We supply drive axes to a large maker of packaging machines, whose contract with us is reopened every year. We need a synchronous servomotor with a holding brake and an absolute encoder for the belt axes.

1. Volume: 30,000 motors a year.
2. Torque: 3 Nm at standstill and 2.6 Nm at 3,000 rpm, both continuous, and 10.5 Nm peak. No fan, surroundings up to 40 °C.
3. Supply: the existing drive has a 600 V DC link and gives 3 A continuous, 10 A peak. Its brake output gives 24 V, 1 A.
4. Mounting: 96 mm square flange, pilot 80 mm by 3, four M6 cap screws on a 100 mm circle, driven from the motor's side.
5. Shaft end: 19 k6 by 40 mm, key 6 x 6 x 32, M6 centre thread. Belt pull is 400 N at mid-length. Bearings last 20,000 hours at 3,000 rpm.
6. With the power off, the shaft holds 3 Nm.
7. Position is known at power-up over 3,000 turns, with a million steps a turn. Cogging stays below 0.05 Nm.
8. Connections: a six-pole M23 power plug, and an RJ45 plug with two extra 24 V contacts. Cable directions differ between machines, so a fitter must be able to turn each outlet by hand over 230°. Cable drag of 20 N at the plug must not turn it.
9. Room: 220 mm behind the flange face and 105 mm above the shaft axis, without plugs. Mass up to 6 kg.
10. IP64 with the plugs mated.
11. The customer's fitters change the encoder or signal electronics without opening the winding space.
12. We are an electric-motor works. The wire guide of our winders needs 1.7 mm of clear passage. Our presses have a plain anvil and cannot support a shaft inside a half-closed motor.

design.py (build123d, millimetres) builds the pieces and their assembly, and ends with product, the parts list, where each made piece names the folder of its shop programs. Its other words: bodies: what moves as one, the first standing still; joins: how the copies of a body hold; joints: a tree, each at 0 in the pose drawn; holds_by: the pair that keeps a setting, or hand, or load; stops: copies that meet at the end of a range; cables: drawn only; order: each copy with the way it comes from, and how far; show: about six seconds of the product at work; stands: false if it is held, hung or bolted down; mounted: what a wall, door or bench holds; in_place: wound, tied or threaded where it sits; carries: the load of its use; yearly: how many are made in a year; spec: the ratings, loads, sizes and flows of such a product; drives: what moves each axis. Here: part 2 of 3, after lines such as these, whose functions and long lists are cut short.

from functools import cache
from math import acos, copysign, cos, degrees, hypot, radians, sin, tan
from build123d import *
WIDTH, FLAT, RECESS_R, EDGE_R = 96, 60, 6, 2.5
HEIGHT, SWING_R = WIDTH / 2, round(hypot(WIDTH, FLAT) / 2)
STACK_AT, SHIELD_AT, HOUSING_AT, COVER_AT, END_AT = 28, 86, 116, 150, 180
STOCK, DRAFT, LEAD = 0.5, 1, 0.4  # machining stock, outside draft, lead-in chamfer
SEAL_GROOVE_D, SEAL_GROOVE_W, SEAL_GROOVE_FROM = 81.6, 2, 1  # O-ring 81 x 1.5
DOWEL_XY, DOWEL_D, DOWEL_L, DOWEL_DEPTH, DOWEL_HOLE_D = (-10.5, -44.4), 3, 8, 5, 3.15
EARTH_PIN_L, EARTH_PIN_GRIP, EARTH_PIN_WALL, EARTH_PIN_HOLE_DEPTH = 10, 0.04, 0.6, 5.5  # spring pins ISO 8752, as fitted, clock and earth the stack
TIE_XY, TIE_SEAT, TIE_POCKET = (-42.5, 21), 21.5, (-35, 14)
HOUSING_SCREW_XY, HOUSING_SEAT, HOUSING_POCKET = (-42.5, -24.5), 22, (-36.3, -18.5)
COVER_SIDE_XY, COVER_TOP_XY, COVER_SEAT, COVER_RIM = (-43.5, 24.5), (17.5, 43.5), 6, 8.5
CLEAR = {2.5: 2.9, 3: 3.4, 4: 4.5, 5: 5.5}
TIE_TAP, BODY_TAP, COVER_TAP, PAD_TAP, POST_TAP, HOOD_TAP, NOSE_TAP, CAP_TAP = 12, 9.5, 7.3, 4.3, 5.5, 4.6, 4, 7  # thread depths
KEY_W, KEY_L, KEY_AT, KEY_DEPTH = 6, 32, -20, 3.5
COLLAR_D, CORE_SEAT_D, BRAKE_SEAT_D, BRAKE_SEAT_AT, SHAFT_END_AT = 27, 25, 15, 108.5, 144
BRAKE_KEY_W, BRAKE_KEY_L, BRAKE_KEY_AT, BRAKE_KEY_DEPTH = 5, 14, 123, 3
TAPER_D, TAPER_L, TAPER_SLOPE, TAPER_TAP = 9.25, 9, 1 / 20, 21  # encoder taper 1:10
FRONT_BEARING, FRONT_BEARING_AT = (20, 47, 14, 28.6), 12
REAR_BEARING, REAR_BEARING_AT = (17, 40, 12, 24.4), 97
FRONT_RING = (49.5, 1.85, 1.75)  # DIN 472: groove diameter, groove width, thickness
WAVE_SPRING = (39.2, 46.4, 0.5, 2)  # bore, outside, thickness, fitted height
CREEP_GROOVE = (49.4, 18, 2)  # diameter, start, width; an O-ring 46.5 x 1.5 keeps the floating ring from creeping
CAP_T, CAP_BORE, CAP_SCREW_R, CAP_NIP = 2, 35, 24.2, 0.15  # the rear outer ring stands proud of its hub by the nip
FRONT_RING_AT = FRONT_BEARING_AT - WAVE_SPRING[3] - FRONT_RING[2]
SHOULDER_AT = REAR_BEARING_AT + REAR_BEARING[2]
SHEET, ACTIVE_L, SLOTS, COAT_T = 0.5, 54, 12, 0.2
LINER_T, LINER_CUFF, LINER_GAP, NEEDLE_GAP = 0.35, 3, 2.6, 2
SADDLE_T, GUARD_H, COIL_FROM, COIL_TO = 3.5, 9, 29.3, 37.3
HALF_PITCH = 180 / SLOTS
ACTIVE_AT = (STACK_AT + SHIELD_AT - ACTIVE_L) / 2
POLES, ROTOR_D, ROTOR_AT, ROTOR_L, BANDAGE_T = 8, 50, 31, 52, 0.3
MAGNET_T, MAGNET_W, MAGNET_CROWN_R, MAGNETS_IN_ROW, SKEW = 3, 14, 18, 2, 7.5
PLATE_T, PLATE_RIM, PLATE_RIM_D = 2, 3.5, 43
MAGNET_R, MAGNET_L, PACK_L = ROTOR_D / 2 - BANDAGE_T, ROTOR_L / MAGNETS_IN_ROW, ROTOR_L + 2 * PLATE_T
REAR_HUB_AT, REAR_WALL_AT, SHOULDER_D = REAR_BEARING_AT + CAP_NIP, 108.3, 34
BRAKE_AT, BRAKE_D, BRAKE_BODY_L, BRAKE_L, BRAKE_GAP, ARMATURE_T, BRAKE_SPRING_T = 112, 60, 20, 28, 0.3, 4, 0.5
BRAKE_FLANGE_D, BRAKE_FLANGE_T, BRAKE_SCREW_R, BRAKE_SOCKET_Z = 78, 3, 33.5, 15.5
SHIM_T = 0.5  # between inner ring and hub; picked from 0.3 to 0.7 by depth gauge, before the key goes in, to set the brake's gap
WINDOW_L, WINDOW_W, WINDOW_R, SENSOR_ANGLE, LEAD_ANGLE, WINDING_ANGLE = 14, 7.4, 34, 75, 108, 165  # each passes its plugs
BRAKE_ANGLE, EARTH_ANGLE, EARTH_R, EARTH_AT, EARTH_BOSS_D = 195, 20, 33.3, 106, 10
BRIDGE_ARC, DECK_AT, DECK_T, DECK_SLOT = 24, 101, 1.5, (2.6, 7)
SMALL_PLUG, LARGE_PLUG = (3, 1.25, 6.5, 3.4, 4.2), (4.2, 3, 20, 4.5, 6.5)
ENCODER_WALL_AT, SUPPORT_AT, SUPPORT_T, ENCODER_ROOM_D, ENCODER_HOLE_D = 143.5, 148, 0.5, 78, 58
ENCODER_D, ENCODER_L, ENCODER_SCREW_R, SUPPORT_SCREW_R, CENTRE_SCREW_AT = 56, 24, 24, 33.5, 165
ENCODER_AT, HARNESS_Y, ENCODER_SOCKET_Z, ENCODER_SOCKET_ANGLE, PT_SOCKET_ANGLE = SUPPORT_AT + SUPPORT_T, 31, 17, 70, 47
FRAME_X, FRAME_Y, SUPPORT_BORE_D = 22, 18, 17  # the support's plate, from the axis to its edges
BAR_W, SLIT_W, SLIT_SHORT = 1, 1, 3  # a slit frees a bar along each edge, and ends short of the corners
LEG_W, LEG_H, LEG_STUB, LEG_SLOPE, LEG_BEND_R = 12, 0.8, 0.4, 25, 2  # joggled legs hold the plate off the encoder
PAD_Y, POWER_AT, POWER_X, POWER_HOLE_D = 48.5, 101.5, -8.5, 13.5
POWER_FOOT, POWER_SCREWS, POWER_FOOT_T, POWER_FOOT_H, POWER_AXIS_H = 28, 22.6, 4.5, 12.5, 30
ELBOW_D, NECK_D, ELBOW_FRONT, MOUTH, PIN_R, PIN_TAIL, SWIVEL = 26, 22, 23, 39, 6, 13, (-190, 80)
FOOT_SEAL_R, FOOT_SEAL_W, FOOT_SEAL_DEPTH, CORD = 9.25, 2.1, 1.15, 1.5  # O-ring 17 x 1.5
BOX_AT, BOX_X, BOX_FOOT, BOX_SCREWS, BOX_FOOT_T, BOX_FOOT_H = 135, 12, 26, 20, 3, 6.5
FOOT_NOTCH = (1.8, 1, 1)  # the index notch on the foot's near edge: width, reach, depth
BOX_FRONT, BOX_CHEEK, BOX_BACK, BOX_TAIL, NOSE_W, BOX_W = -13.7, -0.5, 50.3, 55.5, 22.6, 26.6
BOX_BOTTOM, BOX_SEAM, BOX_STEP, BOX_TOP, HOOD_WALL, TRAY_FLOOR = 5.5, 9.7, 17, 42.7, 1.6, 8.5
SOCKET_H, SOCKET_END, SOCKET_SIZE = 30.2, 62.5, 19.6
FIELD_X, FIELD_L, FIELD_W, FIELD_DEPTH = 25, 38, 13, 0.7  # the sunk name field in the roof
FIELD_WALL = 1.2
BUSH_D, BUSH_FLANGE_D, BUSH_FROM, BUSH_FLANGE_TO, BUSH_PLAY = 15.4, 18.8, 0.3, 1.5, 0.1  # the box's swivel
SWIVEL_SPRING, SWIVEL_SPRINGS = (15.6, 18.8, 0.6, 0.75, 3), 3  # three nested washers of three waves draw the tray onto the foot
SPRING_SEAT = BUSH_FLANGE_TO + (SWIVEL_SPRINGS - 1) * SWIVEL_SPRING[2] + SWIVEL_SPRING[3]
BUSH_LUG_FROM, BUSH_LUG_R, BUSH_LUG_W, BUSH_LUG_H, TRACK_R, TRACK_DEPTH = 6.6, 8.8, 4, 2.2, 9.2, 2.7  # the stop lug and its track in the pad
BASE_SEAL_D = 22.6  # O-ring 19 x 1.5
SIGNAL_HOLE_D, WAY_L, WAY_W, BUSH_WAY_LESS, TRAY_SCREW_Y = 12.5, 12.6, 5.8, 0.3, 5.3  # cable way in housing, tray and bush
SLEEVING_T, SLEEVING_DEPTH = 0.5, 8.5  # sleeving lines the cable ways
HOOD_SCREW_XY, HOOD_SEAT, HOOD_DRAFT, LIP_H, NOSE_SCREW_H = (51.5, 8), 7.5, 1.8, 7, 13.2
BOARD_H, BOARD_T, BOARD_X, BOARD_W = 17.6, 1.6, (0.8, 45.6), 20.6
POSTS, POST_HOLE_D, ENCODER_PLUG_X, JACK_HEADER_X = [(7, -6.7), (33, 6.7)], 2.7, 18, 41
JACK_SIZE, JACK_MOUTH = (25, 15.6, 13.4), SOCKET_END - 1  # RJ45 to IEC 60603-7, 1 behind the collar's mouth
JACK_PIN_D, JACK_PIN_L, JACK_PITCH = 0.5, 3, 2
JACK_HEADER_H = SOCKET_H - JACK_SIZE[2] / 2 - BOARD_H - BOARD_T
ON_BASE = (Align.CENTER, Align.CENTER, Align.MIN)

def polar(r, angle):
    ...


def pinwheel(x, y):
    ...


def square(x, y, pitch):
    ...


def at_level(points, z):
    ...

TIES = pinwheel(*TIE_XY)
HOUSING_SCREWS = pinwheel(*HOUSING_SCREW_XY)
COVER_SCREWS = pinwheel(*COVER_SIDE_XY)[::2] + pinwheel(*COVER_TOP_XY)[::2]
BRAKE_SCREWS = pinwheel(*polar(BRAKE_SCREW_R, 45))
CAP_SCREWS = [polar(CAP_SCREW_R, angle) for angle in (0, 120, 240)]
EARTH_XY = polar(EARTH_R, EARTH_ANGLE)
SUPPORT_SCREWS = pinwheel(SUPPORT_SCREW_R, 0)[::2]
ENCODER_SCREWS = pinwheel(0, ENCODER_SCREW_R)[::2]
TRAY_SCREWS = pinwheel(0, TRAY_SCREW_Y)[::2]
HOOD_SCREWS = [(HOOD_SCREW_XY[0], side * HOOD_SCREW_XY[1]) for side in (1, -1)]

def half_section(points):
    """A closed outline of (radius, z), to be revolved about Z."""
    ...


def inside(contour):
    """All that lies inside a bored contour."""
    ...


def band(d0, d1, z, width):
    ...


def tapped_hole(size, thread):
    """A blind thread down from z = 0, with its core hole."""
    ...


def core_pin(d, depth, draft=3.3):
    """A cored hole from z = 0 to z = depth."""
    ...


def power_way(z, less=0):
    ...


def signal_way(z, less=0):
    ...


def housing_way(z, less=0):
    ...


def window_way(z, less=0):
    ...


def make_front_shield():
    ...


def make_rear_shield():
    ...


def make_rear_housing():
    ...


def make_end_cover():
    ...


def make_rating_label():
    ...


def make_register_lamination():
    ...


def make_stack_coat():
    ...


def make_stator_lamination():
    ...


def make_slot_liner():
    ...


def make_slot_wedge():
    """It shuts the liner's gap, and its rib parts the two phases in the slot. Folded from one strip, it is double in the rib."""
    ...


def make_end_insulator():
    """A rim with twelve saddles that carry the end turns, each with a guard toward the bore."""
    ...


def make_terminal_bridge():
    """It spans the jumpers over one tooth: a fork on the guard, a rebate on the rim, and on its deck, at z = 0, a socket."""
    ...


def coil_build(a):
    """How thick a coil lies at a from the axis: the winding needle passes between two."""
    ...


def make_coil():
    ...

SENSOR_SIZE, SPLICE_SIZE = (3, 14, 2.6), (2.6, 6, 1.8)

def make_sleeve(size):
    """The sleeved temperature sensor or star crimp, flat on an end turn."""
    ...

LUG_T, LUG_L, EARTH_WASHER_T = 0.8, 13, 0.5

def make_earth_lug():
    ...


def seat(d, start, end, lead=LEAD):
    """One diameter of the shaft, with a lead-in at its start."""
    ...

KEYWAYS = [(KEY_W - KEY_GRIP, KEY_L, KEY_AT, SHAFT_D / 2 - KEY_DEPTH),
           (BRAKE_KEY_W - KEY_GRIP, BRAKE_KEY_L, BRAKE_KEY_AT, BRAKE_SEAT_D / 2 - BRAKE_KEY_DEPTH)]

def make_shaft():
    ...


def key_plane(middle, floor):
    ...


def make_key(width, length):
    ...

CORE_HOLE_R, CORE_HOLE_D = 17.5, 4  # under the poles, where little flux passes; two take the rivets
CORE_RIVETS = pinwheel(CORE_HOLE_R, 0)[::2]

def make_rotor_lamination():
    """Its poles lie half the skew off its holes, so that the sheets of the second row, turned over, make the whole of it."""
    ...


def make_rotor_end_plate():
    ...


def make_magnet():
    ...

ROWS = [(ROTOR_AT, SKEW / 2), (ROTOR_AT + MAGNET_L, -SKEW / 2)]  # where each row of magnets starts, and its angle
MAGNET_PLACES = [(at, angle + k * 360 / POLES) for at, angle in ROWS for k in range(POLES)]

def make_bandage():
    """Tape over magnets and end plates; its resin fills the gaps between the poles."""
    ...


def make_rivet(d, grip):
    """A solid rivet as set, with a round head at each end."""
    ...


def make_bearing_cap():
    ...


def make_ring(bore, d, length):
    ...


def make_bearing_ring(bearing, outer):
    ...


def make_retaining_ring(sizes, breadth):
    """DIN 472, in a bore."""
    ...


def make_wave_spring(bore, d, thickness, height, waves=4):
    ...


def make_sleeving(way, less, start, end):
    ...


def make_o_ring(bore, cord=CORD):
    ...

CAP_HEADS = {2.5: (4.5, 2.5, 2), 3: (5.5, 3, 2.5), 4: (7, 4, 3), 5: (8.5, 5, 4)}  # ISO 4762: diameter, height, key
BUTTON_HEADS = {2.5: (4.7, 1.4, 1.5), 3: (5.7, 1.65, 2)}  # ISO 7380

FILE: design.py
def make_screw(size, length, heads=CAP_HEADS):
    d, height, key = heads[size]
    crown = 0.1 * size if heads is CAP_HEADS else 0.75 * height
    with BuildPart() as screw:
        revolve(inside([(0.38 * size, -length), (size / 2, 0.12 * size - length), (size / 2, 0), (d / 2, 0), (d / 2, height)]), Axis.Z)
        fillet(screw.edges().sort_by(Axis.Z)[-1], crown)
        with BuildSketch(Plane.XY.offset(height)):
            RegularPolygon(key / 2, 6, major_radius=False)
        extrude(amount=-0.55 * height, mode=Mode.SUBTRACT)
    return screw.part


def make_toothed_washer():
    with BuildPart() as washer:
        with BuildSketch():
            Circle(4)
            Circle(4.3 / 2, mode=Mode.SUBTRACT)
            with PolarLocations(4, 8):
                Rectangle(1.8, 1.2, mode=Mode.SUBTRACT)
        extrude(amount=EARTH_WASHER_T)
    return washer.part


def make_dowel():
    with BuildPart() as dowel:
        Cylinder(DOWEL_D / 2, DOWEL_L, align=ON_BASE)
        chamfer(dowel.edges().filter_by(GeomType.CIRCLE), 0.3)
    return dowel.part


def make_earth_pin():
    with BuildPart() as pin:
        d = DOWEL_D + EARTH_PIN_GRIP
        revolve(band(d - 2 * EARTH_PIN_WALL, d, 0, EARTH_PIN_L), Axis.Z)
        chamfer(pin.edges().filter_by(GeomType.CIRCLE).group_by(SortBy.RADIUS)[-1], 0.3)
        Box(0.2, d, 2 * EARTH_PIN_L, align=(Align.CENTER, Align.MIN, Align.CENTER), mode=Mode.SUBTRACT)
    return pin.part


def plug_outline(series, poles, play=0):
    """A plug's section, with the rib that keys it."""
    thickness, pitch, *_ = series
    with BuildSketch() as outline:
        Rectangle(thickness + play, pitch * poles + 1.3 + play)
        with Locations((thickness / 2, 0)):
            Rectangle(0.6 + play, 1.2 + play)
    return outline.sketch


def make_plug(series, poles):
    with BuildPart() as plug:
        extrude(plug_outline(series, poles), -series[2])
        chamfer(plug.faces().sort_by(Axis.Z)[-1].edges().filter_by(Axis.X).group_by(SortBy.LENGTH)[-1], 0.3)
    return plug.part


def make_header(series, poles, spigot=None):
    """A socket that opens toward -Z; its leads leave through the spigot, if it has one."""
    thickness, pitch, _, depth, height = series
    with BuildPart() as header:
        Box(1.45 * thickness, pitch * poles + 3.25, height, align=(Align.CENTER, Align.CENTER, Align.MAX))
        extrude(Plane.XY.offset(-height) * plug_outline(series, poles, 0.04), depth, mode=Mode.SUBTRACT)
        if spigot:
            with BuildSketch():
                RectangleRounded(*(size - 0.1 for size in spigot), 0.5)
            extrude(amount=DECK_T)
    return header.part


# ---------------------------------------------------------------- brake and encoder

BRAKE_COIL = (36, 52, 6, 11)  # bore, outside, start, length


def make_brake_magnet():
    with BuildPart() as body:
        revolve(band(26, BRAKE_FLANGE_D - 0.06, 0, BRAKE_FLANGE_T), Axis.Z)
        chamfer(body.edges().filter_by(GeomType.CIRCLE).group_by(SortBy.RADIUS)[-1], LEAD)
        with BuildSketch():  # four ears remain
            with PolarLocations(BRAKE_FLANGE_D / 2, 4):
                Polygon((-21, -12), (5, -38), (5, 38), (-21, 12), align=None)
            with Locations(BRAKE_SCREWS):
                Circle(CLEAR[3] / 2)
        extrude(amount=BRAKE_FLANGE_T, mode=Mode.SUBTRACT)
        revolve(band(26, BRAKE_D, 0, BRAKE_BODY_L), Axis.Z)
        revolve(band(*BRAKE_COIL[:3], BRAKE_BODY_L), Axis.Z, mode=Mode.SUBTRACT)
        socket = Plane(Rot(0, 0, BRAKE_ANGLE) * Pos(WINDOW_R, 0, BRAKE_SOCKET_Z))
        with Locations(socket * Pos(-0.7, 0)):
            Box(7, 8, BRAKE_BODY_L - BRAKE_SOCKET_Z, align=ON_BASE)
        extrude(socket * plug_outline(SMALL_PLUG, 3, 0.04), SMALL_PLUG[3], mode=Mode.SUBTRACT)
    return body.part


def make_brake_hub():
    start, flange = SHOULDER_AT + SHIM_T - BRAKE_AT, BRAKE_BODY_L + BRAKE_GAP + ARMATURE_T + BRAKE_SPRING_T
    r = BRAKE_SEAT_D / 2
    with BuildPart() as hub:
        revolve(half_section([(r, start + 0.3), (r + 0.3, start), (12, start), (12, flange), (24, flange), (24, BRAKE_L), (r, BRAKE_L)]), Axis.Z)
        Box(BRAKE_KEY_W + 0.01, r + 2.3, WIDTH, align=(Align.CENTER, Align.MIN, Align.CENTER), mode=Mode.SUBTRACT)
        with Locations((0, 0, BRAKE_L)), PolarLocations(20, 3, 30):  # the flat spring's rivets
            Cylinder(2.2, 0.8, align=ON_BASE)
    return hub.part


ENCODER_HUB_D, ENCODER_HUB_END = 14, ENCODER_AT + ENCODER_L - SHAFT_END_AT
DRAW_OFF = (10, 1, 6)  # the thread that draws the encoder off its taper: diameter, pitch, length; the centre screw's head passes it
# Its sockets for the cable to the board and for the Pt1000, as (place, poles)
ENCODER_SOCKETS = [(Location((BOX_X, HARNESS_Y, ENCODER_SOCKET_Z), (0, 0, ENCODER_SOCKET_ANGLE)), 6),
                   (Rot(0, 0, PT_SOCKET_ANGLE) * Pos(hypot(BOX_X, HARNESS_Y), 0, ENCODER_SOCKET_Z), 2)]


def make_encoder_body():
    with BuildPart() as body:
        revolve(band(ENCODER_HUB_D + 0.1, ENCODER_D, 0, ENCODER_L), Axis.Z)
        chamfer(body.edges().filter_by(GeomType.CIRCLE).group_by(Axis.Z)[-1].sort_by(SortBy.RADIUS)[-1], 1.5)
        with Locations(pinwheel(ENCODER_D / 2, 0)[::2]):  # room for the support's outer feet
            Box(16, ENCODER_D, 1.5, align=ON_BASE, mode=Mode.SUBTRACT)
        with Locations(at_level(ENCODER_SCREWS, 0)):
            Hole(3 / 2, 7)
        for place, poles in ENCODER_SOCKETS:
            with Locations(place * Pos(-1.7, 0)):
                Box(9, SMALL_PLUG[1] * poles + 3.5, 5, align=ON_BASE)
            extrude(Plane(place) * plug_outline(SMALL_PLUG, poles, 0.04), SMALL_PLUG[3], mode=Mode.SUBTRACT)
    return body.part


def make_encoder_shaft():
    head, end = CENTRE_SCREW_AT - SHAFT_END_AT, ENCODER_HUB_END
    d, pitch, length = DRAW_OFF
    with BuildPart() as shaft:
        revolve(half_section([
            (CLEAR[5] / 2, -TAPER_L), (TAPER_D / 2 - TAPER_L * TAPER_SLOPE, -TAPER_L), (TAPER_D / 2 + 2 * TAPER_SLOPE, 2),
            (ENCODER_HUB_D / 2, 2), (ENCODER_HUB_D / 2, end), (d / 2, end), (d / 2, end - length),
            ((d - pitch) / 2, end - length), ((d - pitch) / 2, head), (CLEAR[5] / 2, head)]), Axis.Z)
    return shaft.part


# The support's legs as (direction, start of the joggle, screw): two go to the housing, two to the encoder
LEGS = [(angle + turn, edge + LEG_STUB, screw) for turn in (0, 180)
        for angle, edge, screw in ((0, FRAME_X, SUPPORT_SCREW_R), (90, FRAME_Y, ENCODER_SCREW_R))]
FOOT_END, FOOT_CORNER_R = 3.8, 3  # beyond the screw
LEG_SLANT = (LEG_H - (2 * LEG_BEND_R + SUPPORT_T) * (1 - cos(radians(LEG_SLOPE)))) / sin(radians(LEG_SLOPE))
SLIT_X, SLIT_Y = (edge - BAR_W - SLIT_W / 2 for edge in (FRAME_X, FRAME_Y))
# The slits behind the bars, each as the centres of its ends
SLITS = [*[[(side * SLIT_X, end * (SLIT_Y - SLIT_SHORT)) for end in (1, -1)] for side in (1, -1)],
         *[[(end * (SLIT_X - SLIT_SHORT), side * SLIT_Y) for end in (1, -1)] for side in (1, -1)]]


def support_plate():
    """The flat middle of the torque support, up to the bends."""
    with BuildSketch() as plate:
        RectangleRounded(2 * FRAME_X, 2 * FRAME_Y, 2)
        Rectangle(2 * (FRAME_X + LEG_STUB), LEG_W)
        Rectangle(LEG_W, 2 * (FRAME_Y + LEG_STUB))
        fillet([corner for edge in (FRAME_X, FRAME_Y) for corner in plate.vertices()
                if abs(hypot(corner.X, corner.Y) - hypot(edge, LEG_W / 2)) < 0.01], 0.3)
        Circle(SUPPORT_BORE_D / 2, mode=Mode.SUBTRACT)
        for start, end in SLITS:
            SlotCenterPoint((Vector(start) + end) / 2, end, SLIT_W, mode=Mode.SUBTRACT)
    return plate.sketch


def make_torque_support():
    """A stator coupling: each leg stands on a bar that takes the torque along its length, and gives radially and along the axis."""
    r, t = LEG_BEND_R + SUPPORT_T / 2, SUPPORT_T
    with BuildPart() as support:
        extrude(support_plate(), t)
        for angle, root, screw in LEGS:
            with BuildPart(mode=Mode.PRIVATE) as leg:
                with BuildSketch(Plane.XZ):
                    with BuildLine():
                        bend = JernArc((root, t / 2), (1, 0), r, LEG_SLOPE)
                        slant = PolarLine(bend @ 1, LEG_SLANT, LEG_SLOPE)
                        bend = JernArc(slant @ 1, slant % 1, r, -LEG_SLOPE)
                        Line(bend @ 1, (screw + FOOT_END, LEG_H + t / 2))
                    trace(line_width=t)
                extrude(amount=LEG_W / 2, both=True)
                fillet(leg.edges().filter_by(Axis.Z).group_by(Axis.X)[-1], FOOT_CORNER_R)
                with Locations((screw, 0)):
                    Hole(CLEAR[3] / 2)
            add(leg.part, rotation=(0, 0, angle))
    return support.part


# ---------------------------------------------------------------- power connector: upright about Z, its mouth toward -Y

BARREL = Plane((0, 0, POWER_AXIS_H), x_dir=(1, 0, 0), z_dir=(0, -1, 0))
JOURNAL_D, JOURNAL_FROM, SWIVEL_SEAL_H, STOP_LUG = 20, 3, 9.5, 20
INSERT_FACE, BARREL_GAP = MOUTH - 11, 1.5
PINS = [polar(PIN_R, angle) for angle in (144, 72, 0)] + [(0, 0)] + [polar(PIN_R, angle) for angle in (216, 288)]  # U, V, W, earth, brake


def make_connector_foot():
    with BuildPart() as foot:
        with BuildSketch():
            RectangleRounded(POWER_FOOT, POWER_FOOT, 2.7)
        extrude(amount=POWER_FOOT_H)
        revolve(inside([(20, 0), (20, POWER_FOOT_T), (17, POWER_FOOT_T), (13.7, 10.5), (13, 10.5), (13, POWER_FOOT_H - 0.6),
                        (12.4, POWER_FOOT_H)]), Axis.Z, mode=Mode.INTERSECT)
        with Locations(at_level(square(0, 0, POWER_SCREWS), POWER_FOOT_H)):
            CounterBoreHole(1.6, 3.3, POWER_FOOT_H - POWER_FOOT_T)
        revolve(inside([(7, 0), (7, JOURNAL_FROM), (JOURNAL_D / 2, JOURNAL_FROM), (JOURNAL_D / 2, POWER_FOOT_H)]), Axis.Z, mode=Mode.SUBTRACT)
        revolve(band(2 * FOOT_SEAL_R - FOOT_SEAL_W, 2 * FOOT_SEAL_R + FOOT_SEAL_W, 0, FOOT_SEAL_DEPTH), Axis.Z, mode=Mode.SUBTRACT)
        revolve(Rot(0, 0, SWIVEL[0]) * band(JOURNAL_D - 1, JOURNAL_D + 3, JOURNAL_FROM, 2.6), Axis.Z,
                SWIVEL[1] - SWIVEL[0] + STOP_LUG, mode=Mode.SUBTRACT)  # the track of the stop lug
    return foot.part


@cache
def elbow_shell():
    r = ELBOW_D / 2
    with BuildPart() as shell:
        with BuildSketch(BARREL.offset(-r)) as section:
            Circle(r)
            Polygon((-8.2, 8), (8.2, 8), (5.2, r), (-5.2, r), align=None)
            Rectangle(ELBOW_D - 0.8, ELBOW_D - 0.6, mode=Mode.INTERSECT)
        extrude(amount=r + ELBOW_FRONT)
        with BuildSketch():  # the back is rounded in plan
            with Locations((0, r - 1 - MOUTH)):
                RectangleRounded(ELBOW_D + 0.2, 2 * MOUTH, 11.5)
        extrude(amount=2 * POWER_AXIS_H, mode=Mode.INTERSECT)
        with Locations((0, 0, POWER_FOOT_H)):
            Cylinder(NECK_D / 2, POWER_AXIS_H - POWER_FOOT_H, align=ON_BASE)
        with Locations([(x, y) for x, y in square(0, 0, POWER_SCREWS) if y < 0]):  # flutes for the screwdriver
            Cylinder(3.6, 2 * POWER_AXIS_H, align=ON_BASE, mode=Mode.SUBTRACT)
        revolve(inside([(JOURNAL_D / 2 - 0.03, JOURNAL_FROM), (JOURNAL_D / 2 - 0.03, POWER_FOOT_H)]), Axis.Z)
        revolve(band(JOURNAL_D - 1, JOURNAL_D + 2.8, JOURNAL_FROM, 2.5), Axis.Z, STOP_LUG)
        revolve(band(JOURNAL_D - 2.4, JOURNAL_D, SWIVEL_SEAL_H - 1, 2), Axis.Z, mode=Mode.SUBTRACT)
        Cylinder(6.9, POWER_AXIS_H, align=ON_BASE, mode=Mode.SUBTRACT)
        with BuildSketch(BARREL.offset(-8)):
            RectangleRounded(14, 18, 5)
        extrude(amount=8 + ELBOW_FRONT, mode=Mode.SUBTRACT)
        with Locations(BARREL.offset(ELBOW_FRONT)):
            Hole(10.5, 7)
    return shell.part


def cap_outline(gap):
    """What the wiring cap takes of the elbow, seen from the side."""
    seam, front = POWER_AXIS_H - 1.6, -ELBOW_FRONT + 1.5
    with BuildSketch(Plane.YZ) as outline:
        Polygon((front + gap, seam + gap), (-2.6, seam + gap), (6, seam - 7.5 + gap), (20, seam - 7.5 + gap), (20, 50), (front + gap, 50), align=None)
    return outline.sketch


def make_connector_elbow():
    with BuildPart() as elbow:
        add(elbow_shell())
        extrude(cap_outline(0), ELBOW_D, both=True, mode=Mode.SUBTRACT)
    return elbow.part


def make_connector_cap():
    with BuildPart() as cap:
        add(elbow_shell())
        extrude(cap_outline(0), ELBOW_D, both=True, mode=Mode.INTERSECT)
        with BuildSketch(Plane.XY.offset(POWER_AXIS_H + ELBOW_D / 2)):  # the notch that the plug is lined up with
            with Locations((0, -ELBOW_FRONT + 6)):
                RegularPolygon(2.8, 3, rotation=-90)
        extrude(amount=-0.9, mode=Mode.SUBTRACT)
    return cap.part


def make_connector_barrel():
    """About its own axis; M23 x 1 coupling thread behind a plain nose."""
    ridges = [(r, ELBOW_FRONT + 2.5 + k + dz) for k in range(8) for r, dz in ((11.4, 0), (11.5, 0.5))]
    with BuildPart() as barrel:
        revolve(inside([(10.5, ELBOW_FRONT - 7), (10.5, ELBOW_FRONT + BARREL_GAP), (11.5, ELBOW_FRONT + BARREL_GAP), *ridges,
                        (10.8, ELBOW_FRONT + 10.7), (10.8, MOUTH - 0.3), (10.5, MOUTH)]), Axis.Z)
        Hole(10.1)
    return barrel.part


def make_connector_insert():
    with BuildPart() as insert:
        revolve(inside([(10.1, ELBOW_FRONT - 7), (10.1, MOUTH), (9.3, MOUTH), (9.3, INSERT_FACE)]), Axis.Z)
        for angle in (22, -48, 168):  # coding keys
            revolve(Rot(0, 0, angle) * band(17, 19, INSERT_FACE, MOUTH - INSERT_FACE), Axis.Z, 30)
        with Locations(at_level(PINS, INSERT_FACE)):
            Cylinder(2.2, 2.5, align=ON_BASE)
            Hole(1)
    return insert.part


def make_connector_pin(tip):
    with BuildPart() as pin:
        revolve(inside([(0.9, PIN_TAIL), (0.9, PIN_TAIL + 3), (1, PIN_TAIL + 3), (1, tip)]), Axis.Z)
        fillet(pin.edges().sort_by(Axis.Z)[-1], 0.9)
    return pin.part


# ---------------------------------------------------------------- signal box

FOOT_SEAT_CONTOUR = [(BASE_SEAL_D / 2, 0), (BASE_SEAL_D / 2, FOOT_SEAL_DEPTH), (BUSH_FLANGE_D / 2 + 0.15, FOOT_SEAL_DEPTH),
                     (BUSH_FLANGE_D / 2 + 0.15, SPRING_SEAT), (BUSH_D / 2 + 0.3, SPRING_SEAT), (BUSH_D / 2, SPRING_SEAT + 0.3), (BUSH_D / 2, BOX_FOOT_H + 1)]
FOOT_NECK_CONTOUR = [(FOOT_SEAL_R + FOOT_SEAL_W / 2, BOX_FOOT_H), (FOOT_SEAL_R + FOOT_SEAL_W / 2, BOX_FOOT_H - FOOT_SEAL_DEPTH),
                     (BUSH_D / 2 - 0.5, BOX_FOOT_H - FOOT_SEAL_DEPTH)]
BUSH_CONTOUR = [*seat(BUSH_D - BUSH_PLAY, BOX_FOOT_H, BUSH_FLANGE_TO, 0.3), (BUSH_FLANGE_D / 2, BUSH_FLANGE_TO), (BUSH_FLANGE_D / 2, BUSH_FROM)]


@cache
def box_foot_casting():
    with BuildPart() as casting:
        with BuildSketch(Plane.XY.offset(-STOCK)):
            RectangleRounded(BOX_FOOT, BOX_FOOT, 3)
        extrude(amount=BOX_FOOT_T + STOCK, taper=3)
        revolve(inside([(11.7, BOX_FOOT_T), (11.5, BOX_FOOT_H + STOCK)]), Axis.Z)
        with BuildSketch(Plane.XY.offset(BOX_FOOT_T - FOOT_NOTCH[2])):
            with Locations((0, -BOX_FOOT / 2)):
                RectangleRounded(FOOT_NOTCH[0], 2 * FOOT_NOTCH[1], 0.4)
        extrude(amount=FOOT_NOTCH[2], taper=-8, mode=Mode.SUBTRACT)
        with Locations((0, 0, -STOCK)):
            add(core_pin(BUSH_D - 0.6, BOX_FOOT_H + 2 * STOCK, 3.8), mode=Mode.SUBTRACT)
            with Locations(square(0, 0, BOX_SCREWS)):
                add(core_pin(CLEAR[2.5] + 0.7, BOX_FOOT_T + STOCK, 5.5), mode=Mode.SUBTRACT)
    return casting.part


def make_box_foot():
    with BuildPart() as foot:
        add(box_foot_casting())
        revolve(band(0, WIDTH, 0, BOX_FOOT_H), Axis.Z, mode=Mode.INTERSECT)
        revolve(inside(FOOT_SEAT_CONTOUR), Axis.Z, mode=Mode.SUBTRACT)
        revolve(inside(FOOT_NECK_CONTOUR), Axis.Z, mode=Mode.SUBTRACT)
    return foot.part


def make_swivel_bush():
    """Screwed under the tray, it turns in the foot; its flange bears the wave washers, and its lug runs in the housing's track."""
    with BuildPart() as bush:
        revolve(inside(BUSH_CONTOUR), Axis.Z)
        with BuildSketch(Plane.XY.offset(BUSH_FROM)):
            Circle(BUSH_LUG_R)
            with Locations((-BUSH_LUG_FROM, 0)):
                Rectangle(BUSH_LUG_R, BUSH_LUG_W, align=(Align.MAX, Align.CENTER), mode=Mode.INTERSECT)
        extrude(amount=-BUSH_FROM - BUSH_LUG_H)
        extrude(signal_way(0, BUSH_WAY_LESS), BOX_FOOT_H, mode=Mode.SUBTRACT)
        with Locations(TRAY_SCREWS):
            Hole(2.5 / 2)
    return bush.part


def box_plan(z, back, less=0):
    """The box from above: a narrow nose, and cheeks from there to the back."""
    nose, wide, cheek = NOSE_W / 2 - less, BOX_W / 2 - less, BOX_CHEEK + less * tan(radians(22.5))
    half = [(BOX_FRONT + less, -nose), (cheek - (wide - nose), -nose), (cheek, -wide), (back - less, -wide)]
    with BuildSketch(Plane.XY.offset(z)) as plan:
        Polygon(*half, *[(x, -y) for x, y in half[::-1]], align=None)
        fillet(plan.vertices().group_by(Axis.X)[0] + plan.vertices().group_by(Axis.X)[-1], 1.5 if less else 1)
    return plan.sketch


NOSE = Plane((BOX_FRONT, 0, NOSE_SCREW_H), z_dir=(-1, 0, 0))

NOSE_PAD = HOOD_WALL + (NOSE_SCREW_H - BOX_SEAM) * tan(radians(HOOD_DRAFT))


@cache
def box_tray_casting():
    with BuildPart() as casting:
        extrude(box_plan(BOX_SEAM, BOX_TAIL), BOX_BOTTOM - BOX_SEAM, taper=2.5)
        with BuildSketch(Plane.XZ):  # the underside steps up over the foot and its screws
            Polygon((-20, 0), (22, 0), (BOX_FOOT / 2 + 3, BOX_FOOT_H), (-20, BOX_FOOT_H), align=None)
        extrude(amount=BOX_W, both=True, mode=Mode.SUBTRACT)
        depth = BOX_SEAM + LIP_H - TRAY_FLOOR
        extrude(box_plan(BOX_SEAM, BOX_BACK, HOOD_WALL + 0.2), LIP_H, taper=HOOD_DRAFT)
        with BuildSketch(Plane.XY.offset(BOX_SEAM)):  # the pad that the nose screw draws the hood against
            with Locations((BOX_FRONT + HOOD_WALL, 0)):
                Rectangle(2, 6, align=(Align.MIN, Align.CENTER))
        extrude(amount=LIP_H, taper=HOOD_DRAFT)
        extrude(box_plan(BOX_SEAM + LIP_H, BOX_BACK, HOOD_WALL + 1.5), -depth, taper=3.4, mode=Mode.SUBTRACT)
        with BuildSketch(Plane.XY.offset(TRAY_FLOOR)):  # the nose screw's lug, and webs that tie the posts to the lip
            with Locations((BOX_FRONT + 2, 0)):
                Rectangle(5.7, 6.4, align=(Align.MIN, Align.CENTER))
            with Locations([(x, copysign(BOX_W / 2 - 4, y)) for x, y in POSTS]):
                Rectangle(3.4, 4)
        extrude(amount=depth, taper=3.4)
        with Locations(at_level(POSTS, TRAY_FLOOR)):
            add(core_pin(6.2, BOARD_H - TRAY_FLOOR, 2))
        extrude(signal_way(TRAY_FLOOR), BOX_FOOT_H - TRAY_FLOOR, taper=7, mode=Mode.SUBTRACT)
        with Locations(at_level(HOOD_SCREWS, BOX_BOTTOM)):
            add(core_pin(5.6, HOOD_SEAT - BOX_BOTTOM, 7), mode=Mode.SUBTRACT)
    return casting.part


def make_box_tray():
    with BuildPart() as tray:
        add(box_tray_casting())
        with Locations(TRAY_SCREWS + HOOD_SCREWS):
            Hole(CLEAR[2.5] / 2)
        with Locations(at_level(POSTS, BOARD_H)):
            add(tapped_hole(2.5, POST_TAP), mode=Mode.SUBTRACT)
        with Locations(NOSE):
            add(tapped_hole(2.5, NOSE_PAD + NOSE_TAP), mode=Mode.SUBTRACT)
    return tray.part


def roof_line(start, drop, crest, less):
    """The side of the hood: an arc that rises by drop from start to crest, then runs level."""
    top = BOX_TOP - less
    with BuildSketch(Plane.XZ) as side:
        with BuildLine():
            TangentArc((crest, top), (start, top - drop), tangent=(-1, 0))
            Polyline((start, top - drop), (start, 0), (BOX_TAIL, 0), (BOX_TAIL, top), (crest, top))
        make_face()
    return side.sketch


def hood_body(less, draft):
    with BuildPart(mode=Mode.PRIVATE) as roof:
        with BuildSketch(Plane.XY.offset(BOX_SEAM)):
            Rectangle(4 * BOX_TAIL, NOSE_W - 2 * less)
        extrude(amount=BOX_TOP - BOX_SEAM + 1, taper=draft)
        extrude(roof_line(BOX_CHEEK - 3, 6.6, BOX_BACK, less - 2), BOX_W, both=True)
        extrude(roof_line(BOX_FRONT - 1, 1.6, 32, less), BOX_W, both=True, mode=Mode.INTERSECT)
    with BuildPart() as body:
        extrude(box_plan(BOX_SEAM, BOX_BACK, less), BOX_TOP - BOX_SEAM + 1, taper=draft)
        add(roof.part, mode=Mode.INTERSECT)
    return body.part


def collar_outline(x, less=0):
    """A rounded square with crowned sides, across the box at x."""
    half = SOCKET_SIZE / 2 - less
    with BuildSketch(Plane((x, 0, SOCKET_H), x_dir=(0, 1, 0), z_dir=(1, 0, 0))) as outline:
        with BuildLine():
            for side in (1, -1):
                ThreePointArc((side * (half - 1), -half), (side * half, 0), (side * (half - 1), half))
                Line((1 - half, side * half), (half - 1, side * half))
        make_face()
        fillet(outline.vertices(), 3 - less)
    return outline.sketch


def hood_window():
    with BuildPart() as window:
        extrude(collar_outline(BOX_BACK - 3, -0.05), 3.2, taper=-2)
    return window.part


@cache
def box_hood_shell():
    with BuildPart() as shell:
        add(hood_body(0, DRAFT))
        extrude(box_plan(BOX_SEAM, BOX_TAIL), BOX_STEP - BOX_SEAM, taper=DRAFT)
        with BuildSketch(Plane.XY.offset(BOX_TOP - FIELD_DEPTH)):  # the sunk name field
            with Locations((FIELD_X, 0)):
                RectangleRounded(FIELD_L, FIELD_W, 1)
        extrude(amount=1, taper=-15, mode=Mode.SUBTRACT)
    return shell.part


@cache
def box_hood_room():
    with BuildPart() as room:
        add(hood_body(HOOD_WALL, HOOD_DRAFT))
        with BuildSketch(Plane.XY.offset(BOX_SEAM)):
            with Locations((HOOD_SCREW_XY[0] + 0.6, 0)):
                SlotOverall(9, 3.4, rotation=90)
        extrude(amount=5, taper=4.5)
        with BuildSketch(Plane.XY.offset(BOX_TOP - FIELD_DEPTH - FIELD_WALL)):  # a pad backs the name field
            with Locations((FIELD_X, 0)):
                RectangleRounded(FIELD_L + 1, FIELD_W + 1, 1.5)
        extrude(amount=1, taper=-45, mode=Mode.SUBTRACT)
    return room.part


@cache
def box_hood_casting():
    with BuildPart() as casting:
        add(box_hood_shell())
        add(box_hood_room(), mode=Mode.SUBTRACT)
        add(hood_window(), mode=Mode.SUBTRACT)
    return casting.part


def make_box_hood():
    with BuildPart() as hood:
        add(box_hood_casting())
        with Locations(at_level(HOOD_SCREWS, BOX_SEAM)):
            add(tapped_hole(2.5, HOOD_TAP), rotation=(180, 0, 0), mode=Mode.SUBTRACT)
        with Locations(NOSE):
            Hole(CLEAR[2.5] / 2, 2 * HOOD_WALL)
    return hood.part


COLLAR_FROM, COLLAR_MOUTH, LATCH_X = BOARD_X[1] + 0.8, (13.6, 11.6), SOCKET_END - 4


def collar_core():
    """The jack's pocket, which ends at a lip, and the mouth that the plug enters."""
    with BuildPart() as core:
        with BuildSketch(Plane.YZ.offset(JACK_MOUTH)):
            with Locations((0, SOCKET_H)):
                RectangleRounded(JACK_SIZE[1] + 0.05, JACK_SIZE[2] + 0.05, 1)
        extrude(amount=COLLAR_FROM - JACK_MOUTH, taper=-1.5)
        with BuildSketch(Plane.YZ.offset(JACK_MOUTH)):
            with Locations((0, SOCKET_H)):
                RectangleRounded(*COLLAR_MOUTH, 1)
        extrude(amount=SOCKET_END - JACK_MOUTH, taper=6)
    return core.part


def latch_notch(side):
    with BuildSketch(Plane((LATCH_X, side * (SOCKET_SIZE / 2 - 0.8), SOCKET_H - 1), x_dir=(1, 0, 0), z_dir=(0, side, 0))) as notch:
        RectangleRounded(1.8, 3, 0.4)
    return notch.sketch


def make_socket_collar():
    with BuildPart() as collar:
        with BuildSketch(Plane.YZ.offset(COLLAR_FROM)):  # the flange lies against the inside of the hood
            with Locations((0, SOCKET_H - 1)):
                RectangleRounded(SOCKET_SIZE + 1.2, SOCKET_SIZE + 3.2, 1)
        extrude(amount=3, taper=3)
        add(hood_body(HOOD_WALL, HOOD_DRAFT), mode=Mode.INTERSECT)
        extrude(collar_outline(COLLAR_FROM), SOCKET_END - COLLAR_FROM, taper=0.8)
        add(collar_core(), mode=Mode.SUBTRACT)
        chamfer(collar.faces().sort_by(Axis.X)[-1].outer_wire().edges(), 0.3)
        for side in (1, -1):
            extrude(latch_notch(side), 2, taper=-8, mode=Mode.SUBTRACT)
    return collar.part


BOARD_OUTLINE = [(BOARD_X[0], -BOARD_W / 2), (BOARD_X[1], -BOARD_W / 2), (BOARD_X[1], BOARD_W / 2), (BOARD_X[0], BOARD_W / 2)]
JACK_PINS = [(JACK_HEADER_X + u * JACK_PITCH / 2, v * JACK_PITCH) for v in (2, 1, 0, -1, -2) for u in (1, -1)]


def make_interface_board():
    with BuildPart() as board:
        with BuildSketch():
            Polygon(*BOARD_OUTLINE, align=None)
            with Locations(POSTS):
                Circle(POST_HOLE_D / 2, mode=Mode.SUBTRACT)
        extrude(amount=BOARD_T)
    return board.part


def make_signal_jack():
    """The collar carries it and touches its screen; its pins enter the board's header as the hood goes on"""
    length, width, height = JACK_SIZE
    with BuildPart() as jack:
        with BuildSketch(Plane.YZ.offset(JACK_MOUTH)):
            with Locations((0, height / 2)):
                RectangleRounded(width, height, 1)
        extrude(amount=-length)
        with BuildSketch(Plane.YZ.offset(JACK_MOUTH)):
            with Locations((0, 8.2)):
                Rectangle(11.9, 6.9)
            with Locations((0, 4.2)):
                Rectangle(6.2, 2)
                Rectangle(4.1, 5)
        extrude(amount=-14, mode=Mode.SUBTRACT)
        with Locations(at_level(JACK_PINS, -JACK_PIN_L)):
            Cylinder(JACK_PIN_D / 2, JACK_PIN_L, align=ON_BASE)
    return jack.part


def make_jack_header():
    with BuildPart() as header:
        with Locations((JACK_HEADER_X, 0)):
            Box(2 * JACK_PITCH + 0.2, 5 * JACK_PITCH + 0.4, JACK_HEADER_H, align=ON_BASE)
        with Locations(at_level(JACK_PINS, JACK_HEADER_H)):
            CounterSinkHole(JACK_PIN_D / 2 + 0.02, 0.8, JACK_PIN_L + 0.5, 70)
    return header.part


# ---------------------------------------------------------------- places in the product

MOTOR = Location(Plane((0, 0, HEIGHT), x_dir=(0, 1, 0), z_dir=(1, 0, 0)))
POWER = Pos(POWER_AT, POWER_X, HEIGHT + PAD_Y)
PLUG_AXIS = POWER * Location(BARREL)
BOX = Pos(BOX_AT, BOX_X, HEIGHT + PAD_Y)
OVER = Rot(180, 0, 0)
STATOR_SHEETS, END_SHEETS, ROTOR_SHEETS = (round(length / SHEET) for length in (ACTIVE_L, ACTIVE_AT - STACK_AT, ROTOR_L))
END_TURN_AT = ACTIVE_AT + ACTIVE_L + SADDLE_T
SENSOR_COIL, STAR_COIL, SLEEVE_R = 45, 75, (COIL_FROM + COIL_TO) / 2


def on_axis(at, xy=(0, 0), angle=0):
    return MOTOR * Pos(*xy, at) * Rot(0, 0, angle)


def in_rotor_pack(sheet):
    at = ROTOR_AT + sheet * SHEET
    return on_axis(at) if at < ROWS[1][0] else on_axis(at + SHEET) * OVER


def on_end_turn(angle):
    return on_axis(END_TURN_AT + coil_build(SLEEVE_R), polar(SLEEVE_R, angle), angle) * Rot(0, -HALF_PITCH, 0)


EARTH = on_axis(EARTH_AT - EARTH_WASHER_T, EARTH_XY, EARTH_ANGLE + 192) * OVER
BRAKE_PLUG = on_axis(BRAKE_AT + BRAKE_SOCKET_Z + SMALL_PLUG[3], polar(WINDOW_R, BRAKE_ANGLE), BRAKE_ANGLE)
ENCODER_PLUG, PT_PLUG = (on_axis(ENCODER_AT + SMALL_PLUG[3]) * place for place, _ in ENCODER_SOCKETS)
BOARD_HEADER = BOX * Pos(ENCODER_PLUG_X, 0, BOARD_H + BOARD_T) * OVER
WINDING_HEADER, SENSOR_HEADER = (on_axis(DECK_AT, polar(WINDOW_R, angle), angle) * OVER for angle in (WINDING_ANGLE, SENSOR_ANGLE))
BOARD_PLUG = BOARD_HEADER * Pos(0, 0, SMALL_PLUG[3] - SMALL_PLUG[4])
WINDING_PLUG, SENSOR_PLUG = (header * Pos(0, 0, LARGE_PLUG[3] - LARGE_PLUG[4]) for header in (WINDING_HEADER, SENSOR_HEADER))
SEAL_SINK = FOOT_SEAL_DEPTH / 2


# ---------------------------------------------------------------- wiring

def spot(place, x, y, z):
    return (place * Pos(x, y, z)).position


def round_axis(r, angle, at):
    return spot(MOTOR, *polar(r, angle), at)


def lead(d, colour, corners, in_elbow=0, in_box=0):
    """A wire from corner to corner, bent at each; its first points may ride in the connector's elbow, its last in the box."""
    ways = [(b - a).normalized() for a, b in zip(corners, corners[1:])]
    points = [(corners[0], ways[0])]
    for corner, before, after in zip(corners[1:], ways, ways[1:]):
        reach = 3.3 * d * tan(radians(before.get_angle(after)) / 2)
        points += [(corner - before * reach, before), (corner + after * reach, after)]
    points.append((corners[-1], ways[-1]))
    bodies = ["connector"] * in_elbow + ["stator"] * (len(points) - in_elbow - in_box) + ["box"] * in_box
    return {"d": d, "finish": f"{colour} plastic", "through": [[body, list(p), list(way)] for body, (p, way) in zip(bodies, points)]}


START_R, FINISH_R, RUN_R, LOOP_AT = 30.6, 35.6, 37.4, 129
# U, V and W follow one another clockwise, seen from the drive end, to IEC 60034-8
PHASES = [(135, 96.9, "black"), (165, 95.6, "brown"), (195, 98.2, "grey")]  # first coil, level of the jumpers, colour


def coil_end(r, angle):
    return round_axis(r, angle, END_TURN_AT + coil_build(r))


def jumper(angle, at, colour):
    """From the finish of one coil to the start of the next of its phase, a quarter turn on."""
    run = [round_axis(RUN_R, angle + turn, at) for turn in (8, 23, 38, 53, 68)]
    return lead(1, colour, [coil_end(FINISH_R, angle), round_axis(FINISH_R, angle, at), *run, round_axis(START_R, angle + 90, at), coil_end(START_R, angle + 90)])


def winding_lead(pin):
    """From the start of a phase to the winding's socket."""
    angle, _, colour = PHASES[pin]
    tail = spot(WINDING_HEADER, 0, 2 * (1 - pin), DECK_T)
    below = [round_axis(START_R, angle, 95), Vector(95.5, tail.Y, tail.Z)] if pin != 1 else []
    return lead(1, colour, [coil_end(START_R, angle), *below, tail])


def drop(pin, y):
    """From a pin's tail round the elbow and down through the pad, to y above the axis."""
    u, v = PINS[pin]
    return [spot(POWER, u, -PIN_TAIL, POWER_AXIS_H + v), spot(POWER, 0.7 * u, 0.7 * v, POWER_AXIS_H + v), spot(POWER, 0.7 * u, 0.7 * v, y - PAD_Y)]


def through_window(pin, across, at):
    """From a pin down the pad's hole and rearward through the bearing wall."""
    down = drop(pin, WINDOW_R)
    window = spot(on_axis(at, angle=LEAD_ANGLE), WINDOW_R + across[0], across[1], 0)
    return [*down[:-1], Vector(down[-1].X, window.Y, window.Z), window]


def phase_lead(pin):
    tail = spot(WINDING_PLUG, 0, LARGE_PLUG[1] * (1 - pin), -LARGE_PLUG[2])
    loop = [round_axis(WINDOW_R + 1.8 * (2 - pin), (LEAD_ANGLE + WINDING_ANGLE) / 2, LOOP_AT), Vector(LOOP_AT, tail.Y, tail.Z)]
    return lead(1.6, PHASES[pin][2], [*through_window(pin, (0.4, -1.8 * pin - 0.5), LOOP_AT), *loop, tail], 3)


def star_lead(side):
    angle = STAR_COIL + side * 2 * HALF_PITCH
    end = spot(on_end_turn(STAR_COIL), 0, 2 * side, SPLICE_SIZE[2])
    return lead(1, "white", [coil_end(FINISH_R, angle), round_axis(FINISH_R, angle, 95.5), round_axis(FINISH_R - 0.5, angle - side * HALF_PITCH, 95.2), end])


def brake_lead(pin, side, colour):
    tail, at = spot(BRAKE_PLUG, 0, SMALL_PLUG[1] * side, -SMALL_PLUG[2]), 119.8 + 0.7 * side
    run = [round_axis(38.2, angle, at) for angle in (135, 155, 175)]
    return lead(1.3, colour, [*through_window(pin, (-0.5, 2.2 - 0.8 * side), at), *run, Vector(at, tail.Y, tail.Z), tail], 3)


def earth_lead():
    run = [round_axis(28.3, angle, 103.5) for angle in (85, 66)]
    return lead(1.6, "green", [*drop(3, 27.5), *run, spot(EARTH, 0, LUG_L + 3, 1.7), spot(EARTH, 0, LUG_L, 1.7)], 3)


def sensor_tail():
    """The Pt1000's own double-insulated pair, to its socket."""
    tail = spot(SENSOR_HEADER, 0, 0, DECK_T)
    return lead(1.6, "yellow", [spot(on_end_turn(SENSOR_COIL), 0, SENSOR_SIZE[1] / 2, SENSOR_SIZE[2] / 2), Vector(94.2, tail.Y, tail.Z), tail])


def sensor_lead():
    """From the bearing wall past the brake and through the harness notch to the encoder."""
    tail, end = spot(SENSOR_PLUG, 0, 0, -LARGE_PLUG[2]), spot(PT_PLUG, 0, 0, -SMALL_PLUG[2])
    notch = [spot(MOTOR, BOX_X + 2.4, HARNESS_Y - 2, at) for at in (138, 150)]
    return lead(1.6, "yellow", [tail, tail + (2, 0, 0), spot(MOTOR, BOX_X + 4, HARNESS_Y - 1.5, 131), *notch, end - (3.5, 0, 0), end])


def encoder_cable():
    """It climbs close to the swivel's axis, where it only twists, and loops over the board's front edge."""
    tail = spot(BOARD_PLUG, 0, 0, -SMALL_PLUG[2])
    top = tail.Z - BOX.position.Z + 10
    climb = [spot(BOX, -1, 0, HARNESS_Y - PAD_Y), spot(BOX, -2, 0, 4), spot(BOX, -2, 0, top), spot(BOX, ENCODER_PLUG_X, 0, top)]
    return lead(3, "black", [spot(ENCODER_PLUG, 0, 0, -SMALL_PLUG[2]), *climb, tail], in_box=7)


if __name__ == "__main__":
    stator_sheet, register_sheet, rotor_sheet = make_stator_lamination(), make_register_lamination(), make_rotor_lamination()
    liner, insulator, coil, magnet, end_plate = make_slot_liner(), make_end_insulator(), make_coil(), make_magnet(), make_rotor_end_plate()
    wedge, bridge, rivet, earth_pin = make_slot_wedge(), make_terminal_bridge(), make_rivet(CORE_HOLE_D, PACK_L), make_earth_pin()
    body_seal, foot_seal, swivel_spring = make_o_ring(81), make_o_ring(17), make_wave_spring(*SWIVEL_SPRING)
    power_pin, brake_pin, encoder_plug = make_connector_pin(MOUTH - 1), make_connector_pin(MOUTH - 5), make_plug(SMALL_PLUG, 6)
    tie_screw, housing_screw, cover_screw = make_screw(5, 100), make_screw(4, 30), make_screw(4, 12)
    flange_screw, foot_screw = make_screw(3, 8), make_screw(2.5, 6)
    cap_screw, support_screw, box_screw = (make_screw(*sizes, BUTTON_HEADS) for sizes in ((3, 8), (3, 5), (2.5, 6)))
    armature_at = BRAKE_AT + BRAKE_BODY_L + BRAKE_GAP
    assembly = Compound(children=[
        on_axis(0) * make_front_shield(),  # Front shield-1
        on_axis(SHIELD_AT) * make_rear_shield(),  # Rear shield-1
        on_axis(HOUSING_AT) * make_rear_housing(),  # Rear housing-1
        on_axis(COVER_AT) * make_end_cover(),  # End cover-1
        on_axis(END_AT) * make_rating_label(),  # Rating label-1
        on_axis(STACK_AT) * make_stack_coat(),  # Stack coat-1
        *[on_axis(at + k * SHEET) * register_sheet for at in (STACK_AT, ACTIVE_AT + ACTIVE_L) for k in range(END_SHEETS)],  # Register lamination
        *[on_axis(ACTIVE_AT + k * SHEET) * stator_sheet for k in range(STATOR_SHEETS)],  # Stator lamination
        *[on_axis(ACTIVE_AT - LINER_CUFF, angle=2 * k * HALF_PITCH) * liner for k in range(SLOTS)],  # Slot liner
        *[on_axis(ACTIVE_AT - LINER_CUFF, angle=2 * k * HALF_PITCH) * wedge for k in range(SLOTS)],  # Slot wedge
        on_axis(ACTIVE_AT) * OVER * insulator,  # End insulator-1
        on_axis(ACTIVE_AT + ACTIVE_L) * insulator,  # End insulator-2
        *[on_axis(ACTIVE_AT + ACTIVE_L / 2, angle=(2 * k + 1) * HALF_PITCH) * coil for k in range(SLOTS)],  # Coil
        on_end_turn(SENSOR_COIL) * make_sleeve(SENSOR_SIZE),  # Temperature sensor-1
        on_end_turn(STAR_COIL) * make_sleeve(SPLICE_SIZE),  # Star splice-1
        *[on_axis(DECK_AT, angle=angle) * bridge for angle in (WINDING_ANGLE, SENSOR_ANGLE)],  # Terminal bridge
        WINDING_HEADER * make_header(LARGE_PLUG, 3, DECK_SLOT),  # Winding header-1
        SENSOR_HEADER * make_header(LARGE_PLUG, 2, DECK_SLOT),  # Sensor header-1
        WINDING_PLUG * make_plug(LARGE_PLUG, 3),  # Winding plug-1
        SENSOR_PLUG * make_plug(LARGE_PLUG, 2),  # Sensor plug-1
        on_axis(0) * make_shaft(),  # Shaft-1
        MOTOR * Location(key_plane(*KEYWAYS[0][2:])) * make_key(KEY_W, KEY_L),  # Shaft key-1
        MOTOR * Location(key_plane(*KEYWAYS[1][2:])) * make_key(BRAKE_KEY_W, BRAKE_KEY_L),  # Brake key-1
        *[in_rotor_pack(k) * rotor_sheet for k in range(ROTOR_SHEETS)],  # Rotor lamination
        on_axis(ROTOR_AT) * OVER * end_plate,  # Rotor end plate-1
        on_axis(ROTOR_AT + ROTOR_L) * end_plate,  # Rotor end plate-2
        *[on_axis(ROTOR_AT - PLATE_T + PACK_L, xy) * rivet for xy in CORE_RIVETS],  # Core rivet
        *[on_axis(at, angle=angle) * magnet for at, angle in MAGNET_PLACES],  # Rotor magnet
        on_axis(0) * make_bandage(),  # Bandage-1
        on_axis(FRONT_BEARING_AT) * make_bearing_ring(FRONT_BEARING, False),  # Front bearing inner-1
        on_axis(FRONT_BEARING_AT) * make_bearing_ring(FRONT_BEARING, True),  # Front bearing outer-1
        on_axis(REAR_BEARING_AT) * make_bearing_ring(REAR_BEARING, False),  # Rear bearing inner-1
        on_axis(REAR_BEARING_AT) * make_bearing_ring(REAR_BEARING, True),  # Rear bearing outer-1
        on_axis(FRONT_BEARING_AT - WAVE_SPRING[3]) * make_wave_spring(*WAVE_SPRING),  # Wave spring-1
        on_axis(FRONT_RING_AT, angle=-25) * make_retaining_ring(FRONT_RING, 4.4),  # Front circlip-1
        on_axis(CREEP_GROOVE[1] + CREEP_GROOVE[2] / 2) * make_o_ring(46.5),  # Bearing O-ring-1
        on_axis(REAR_BEARING_AT - CAP_T) * make_bearing_cap(),  # Bearing cap-1
        *[on_axis(REAR_BEARING_AT - CAP_T, xy) * OVER * cap_screw for xy in CAP_SCREWS],  # Cap screw
        on_axis(SHOULDER_AT) * make_ring(BRAKE_SEAT_D + 0.2, 22, SHIM_T),  # Brake shim-1
        *[on_axis(at - EARTH_PIN_L / 2, DOWEL_XY) * earth_pin for at in (STACK_AT, SHIELD_AT)],  # Earth pin
        on_axis(HOUSING_AT - DOWEL_DEPTH, DOWEL_XY) * make_dowel(),  # Dowel-1
        *[on_axis(at + SEAL_GROOVE_FROM + SEAL_GROOVE_W / 2) * body_seal for at in (HOUSING_AT, COVER_AT)],  # Body O-ring
        *[on_axis(SHIELD_AT + TIE_SEAT, xy) * tie_screw for xy in TIES],  # Tie screw
        *[on_axis(HOUSING_AT + HOUSING_SEAT, xy) * housing_screw for xy in HOUSING_SCREWS],  # Housing screw
        *[on_axis(COVER_AT + COVER_SEAT, xy) * cover_screw for xy in COVER_SCREWS],  # Cover screw
        EARTH * make_earth_lug(),  # Earth lug-1
        EARTH * Pos(0, 0, -EARTH_WASHER_T) * make_toothed_washer(),  # Earth washer-1
        EARTH * Pos(0, 0, LUG_T) * make_screw(4, 6),  # Earth screw-1
        on_axis(0, angle=LEAD_ANGLE) * make_sleeving(window_way, -0.1, REAR_WALL_AT - 0.5, BRAKE_AT + 1),  # Wall sleeving-1
        on_axis(BRAKE_AT) * make_brake_magnet(),  # Brake body-1
        on_axis(BRAKE_AT + BRAKE_COIL[2]) * make_ring(*BRAKE_COIL[:2], BRAKE_COIL[3]),  # Brake coil-1
        on_axis(armature_at) * make_ring(27, BRAKE_D - 1, ARMATURE_T),  # Brake armature-1
        on_axis(armature_at + ARMATURE_T) * make_ring(32, 48, BRAKE_SPRING_T),  # Brake diaphragm-1
        on_axis(BRAKE_AT) * make_brake_hub(),  # Brake hub-1
        BRAKE_PLUG * make_plug(SMALL_PLUG, 3),  # Brake plug-1
        *[on_axis(BRAKE_AT + BRAKE_FLANGE_T, xy) * flange_screw for xy in BRAKE_SCREWS],  # Brake screw
        on_axis(ENCODER_AT) * make_encoder_body(),  # Encoder body-1
        on_axis(SHAFT_END_AT) * make_encoder_shaft(),  # Encoder shaft-1
        on_axis(CENTRE_SCREW_AT) * make_screw(5, 40),  # Centre screw-1
        on_axis(SUPPORT_AT - LEG_H) * make_torque_support(),  # Torque support-1
        *[on_axis(SUPPORT_AT, xy) * OVER * support_screw for xy in ENCODER_SCREWS],  # Encoder screw
        *[on_axis(ENCODER_AT, xy) * support_screw for xy in SUPPORT_SCREWS],  # Support screw
        *[place * encoder_plug for place in (ENCODER_PLUG, BOARD_PLUG)],  # Encoder plug
        PT_PLUG * make_plug(SMALL_PLUG, 2),  # Temperature plug-1
        POWER * make_sleeving(power_way, 0.1, -SLEEVING_DEPTH, JOURNAL_FROM - 0.5),  # Power sleeving-1
        BOX * make_sleeving(housing_way, 0.1, -SLEEVING_DEPTH, -0.2),  # Housing sleeving-1
        BOX * make_sleeving(signal_way, BUSH_WAY_LESS - 0.1, BUSH_FROM, TRAY_FLOOR + 0.3),  # Signal sleeving-1
        POWER * make_connector_foot(),  # Connector foot-1
        POWER * make_connector_elbow(),  # Connector elbow-1
        POWER * make_connector_cap(),  # Connector cap-1
        POWER * Pos(0, 0, SWIVEL_SEAL_H) * make_o_ring(JOURNAL_D - 2.7),  # Swivel seal-1
        PLUG_AXIS * make_connector_barrel(),  # Connector barrel-1
        PLUG_AXIS * Pos(0, 0, ELBOW_FRONT + BARREL_GAP / 2) * make_o_ring(20.6, 1.8),  # Barrel seal-1
        PLUG_AXIS * make_connector_insert(),  # Connector insert-1
        *[PLUG_AXIS * Pos(*xy) * power_pin for xy in PINS[:4]],  # Power pin
        *[PLUG_AXIS * Pos(*xy) * brake_pin for xy in PINS[4:]],  # Brake pin
        *[POWER * Pos(*xy, POWER_FOOT_T) * flange_screw for xy in square(0, 0, POWER_SCREWS)],  # Connector screw
        *[place * foot_seal for place in (POWER * Pos(0, 0, SEAL_SINK), BOX * Pos(0, 0, BOX_FOOT_H - SEAL_SINK))],  # Foot O-ring
        BOX * Pos(0, 0, SEAL_SINK) * make_o_ring(19),  # Base O-ring-1

        BOX * make_swivel_bush(),  # Swivel bush-1
        *[BOX * Pos(0, 0, BUSH_FLANGE_TO + k * SWIVEL_SPRING[2]) * swivel_spring for k in range(SWIVEL_SPRINGS)],  # Swivel spring
        BOX * make_box_foot(),  # Box foot-1
        BOX * make_box_tray(),  # Box tray-1
        BOX * make_box_hood(),  # Box hood-1
        BOX * make_socket_collar(),  # Socket collar-1
        BOX * Pos(0, 0, BOARD_H) * make_interface_board(),  # Interface board-1
        BOX * Pos(0, 0, BOARD_H + BOARD_T) * make_jack_header(),  # Jack header-1
        BOX * Pos(0, 0, SOCKET_H - JACK_SIZE[2] / 2) * make_signal_jack(),  # Signal jack-1
        BOARD_HEADER * make_header(SMALL_PLUG, 6),  # Encoder header-1
        *[BOX * Pos(*xy, BOX_FOOT_T) * foot_screw for xy in square(0, 0, BOX_SCREWS)],  # Foot screw
        *[BOX * Pos(*xy, TRAY_FLOOR) * box_screw for xy in TRAY_SCREWS],  # Tray screw
        *[BOX * Pos(*xy, BOARD_H + BOARD_T) * box_screw for xy in POSTS],  # Board screw
        *[BOX * Pos(*xy, HOOD_SEAT) * OVER * box_screw for xy in HOOD_SCREWS],  # Hood screw
        BOX * Location(NOSE.offset(-0.03)) * make_screw(2.5, 5, BUTTON_HEADS),  # Nose screw-1
    ])


def copies(name, count, first=1):
    return [f"{name}-{k}" for k in range(first, first + count)]


def made(name, material, finish):
    return {name: {"folder": name.lower().replace(" ", "_"), "material": material, "finish": finish}}


def bought(name, grams, material, finish, **more):
    return {"bought": name, "grams": grams, "material": material, "finish": finish, **more}


def put(names, way, travel):
    return {"put": [names] if isinstance(names, str) else names, "from": way, "travel": travel}


def plug_in(name, angle):
    """A small plug comes in from the side, then goes rearward into its socket."""
    return {"put": [name], "path": [[-SMALL_PLUG[3] - 0.3, 0, 0], [0, *polar(30, angle)]]}


REAR, FRONT, ABOVE, BELOW = [1, 0, 0], [-1, 0, 0], [0, 0, 1], [0, 0, -1]
PAINT, BOX_PAINT, PLATING = "#b2b4b6 paint", "#a0a2a3 paint", "#77797c paint"
BRAKE = "permanent-magnet holding brake 4 Nm, 24 V 12 W, bore 15"
ENCODER = "absolute multiturn encoder 56 mm, 22 + 12 bit, 5 V 0.6 W, Pt1000 input, taper shaft 9.25 with draw-off thread M10 x 1"
CONNECTOR = "M23 angled swivel power receptacle, 6 poles, 630 V 25 A"
REGISTERS = copies("Register lamination", 2 * END_SHEETS)
STACK = [*REGISTERS[:END_SHEETS], *copies("Stator lamination", STATOR_SHEETS), *REGISTERS[END_SHEETS:]]
CORE = ["Rotor end plate-1", *copies("Rotor lamination", ROTOR_SHEETS), "Rotor end plate-2"]
MAGNETS, COILS, LINERS = copies("Rotor magnet", POLES * MAGNETS_IN_ROW), copies("Coil", SLOTS), copies("Slot liner", SLOTS)
WEDGES, BRIDGES, SPRINGS = copies("Slot wedge", SLOTS), copies("Terminal bridge", 2), copies("Swivel spring", SWIVEL_SPRINGS)
PINNED = round(EARTH_PIN_L / 2 / SHEET)
ARMATURE = ["Brake armature-1", "Brake diaphragm-1", "Brake hub-1"]
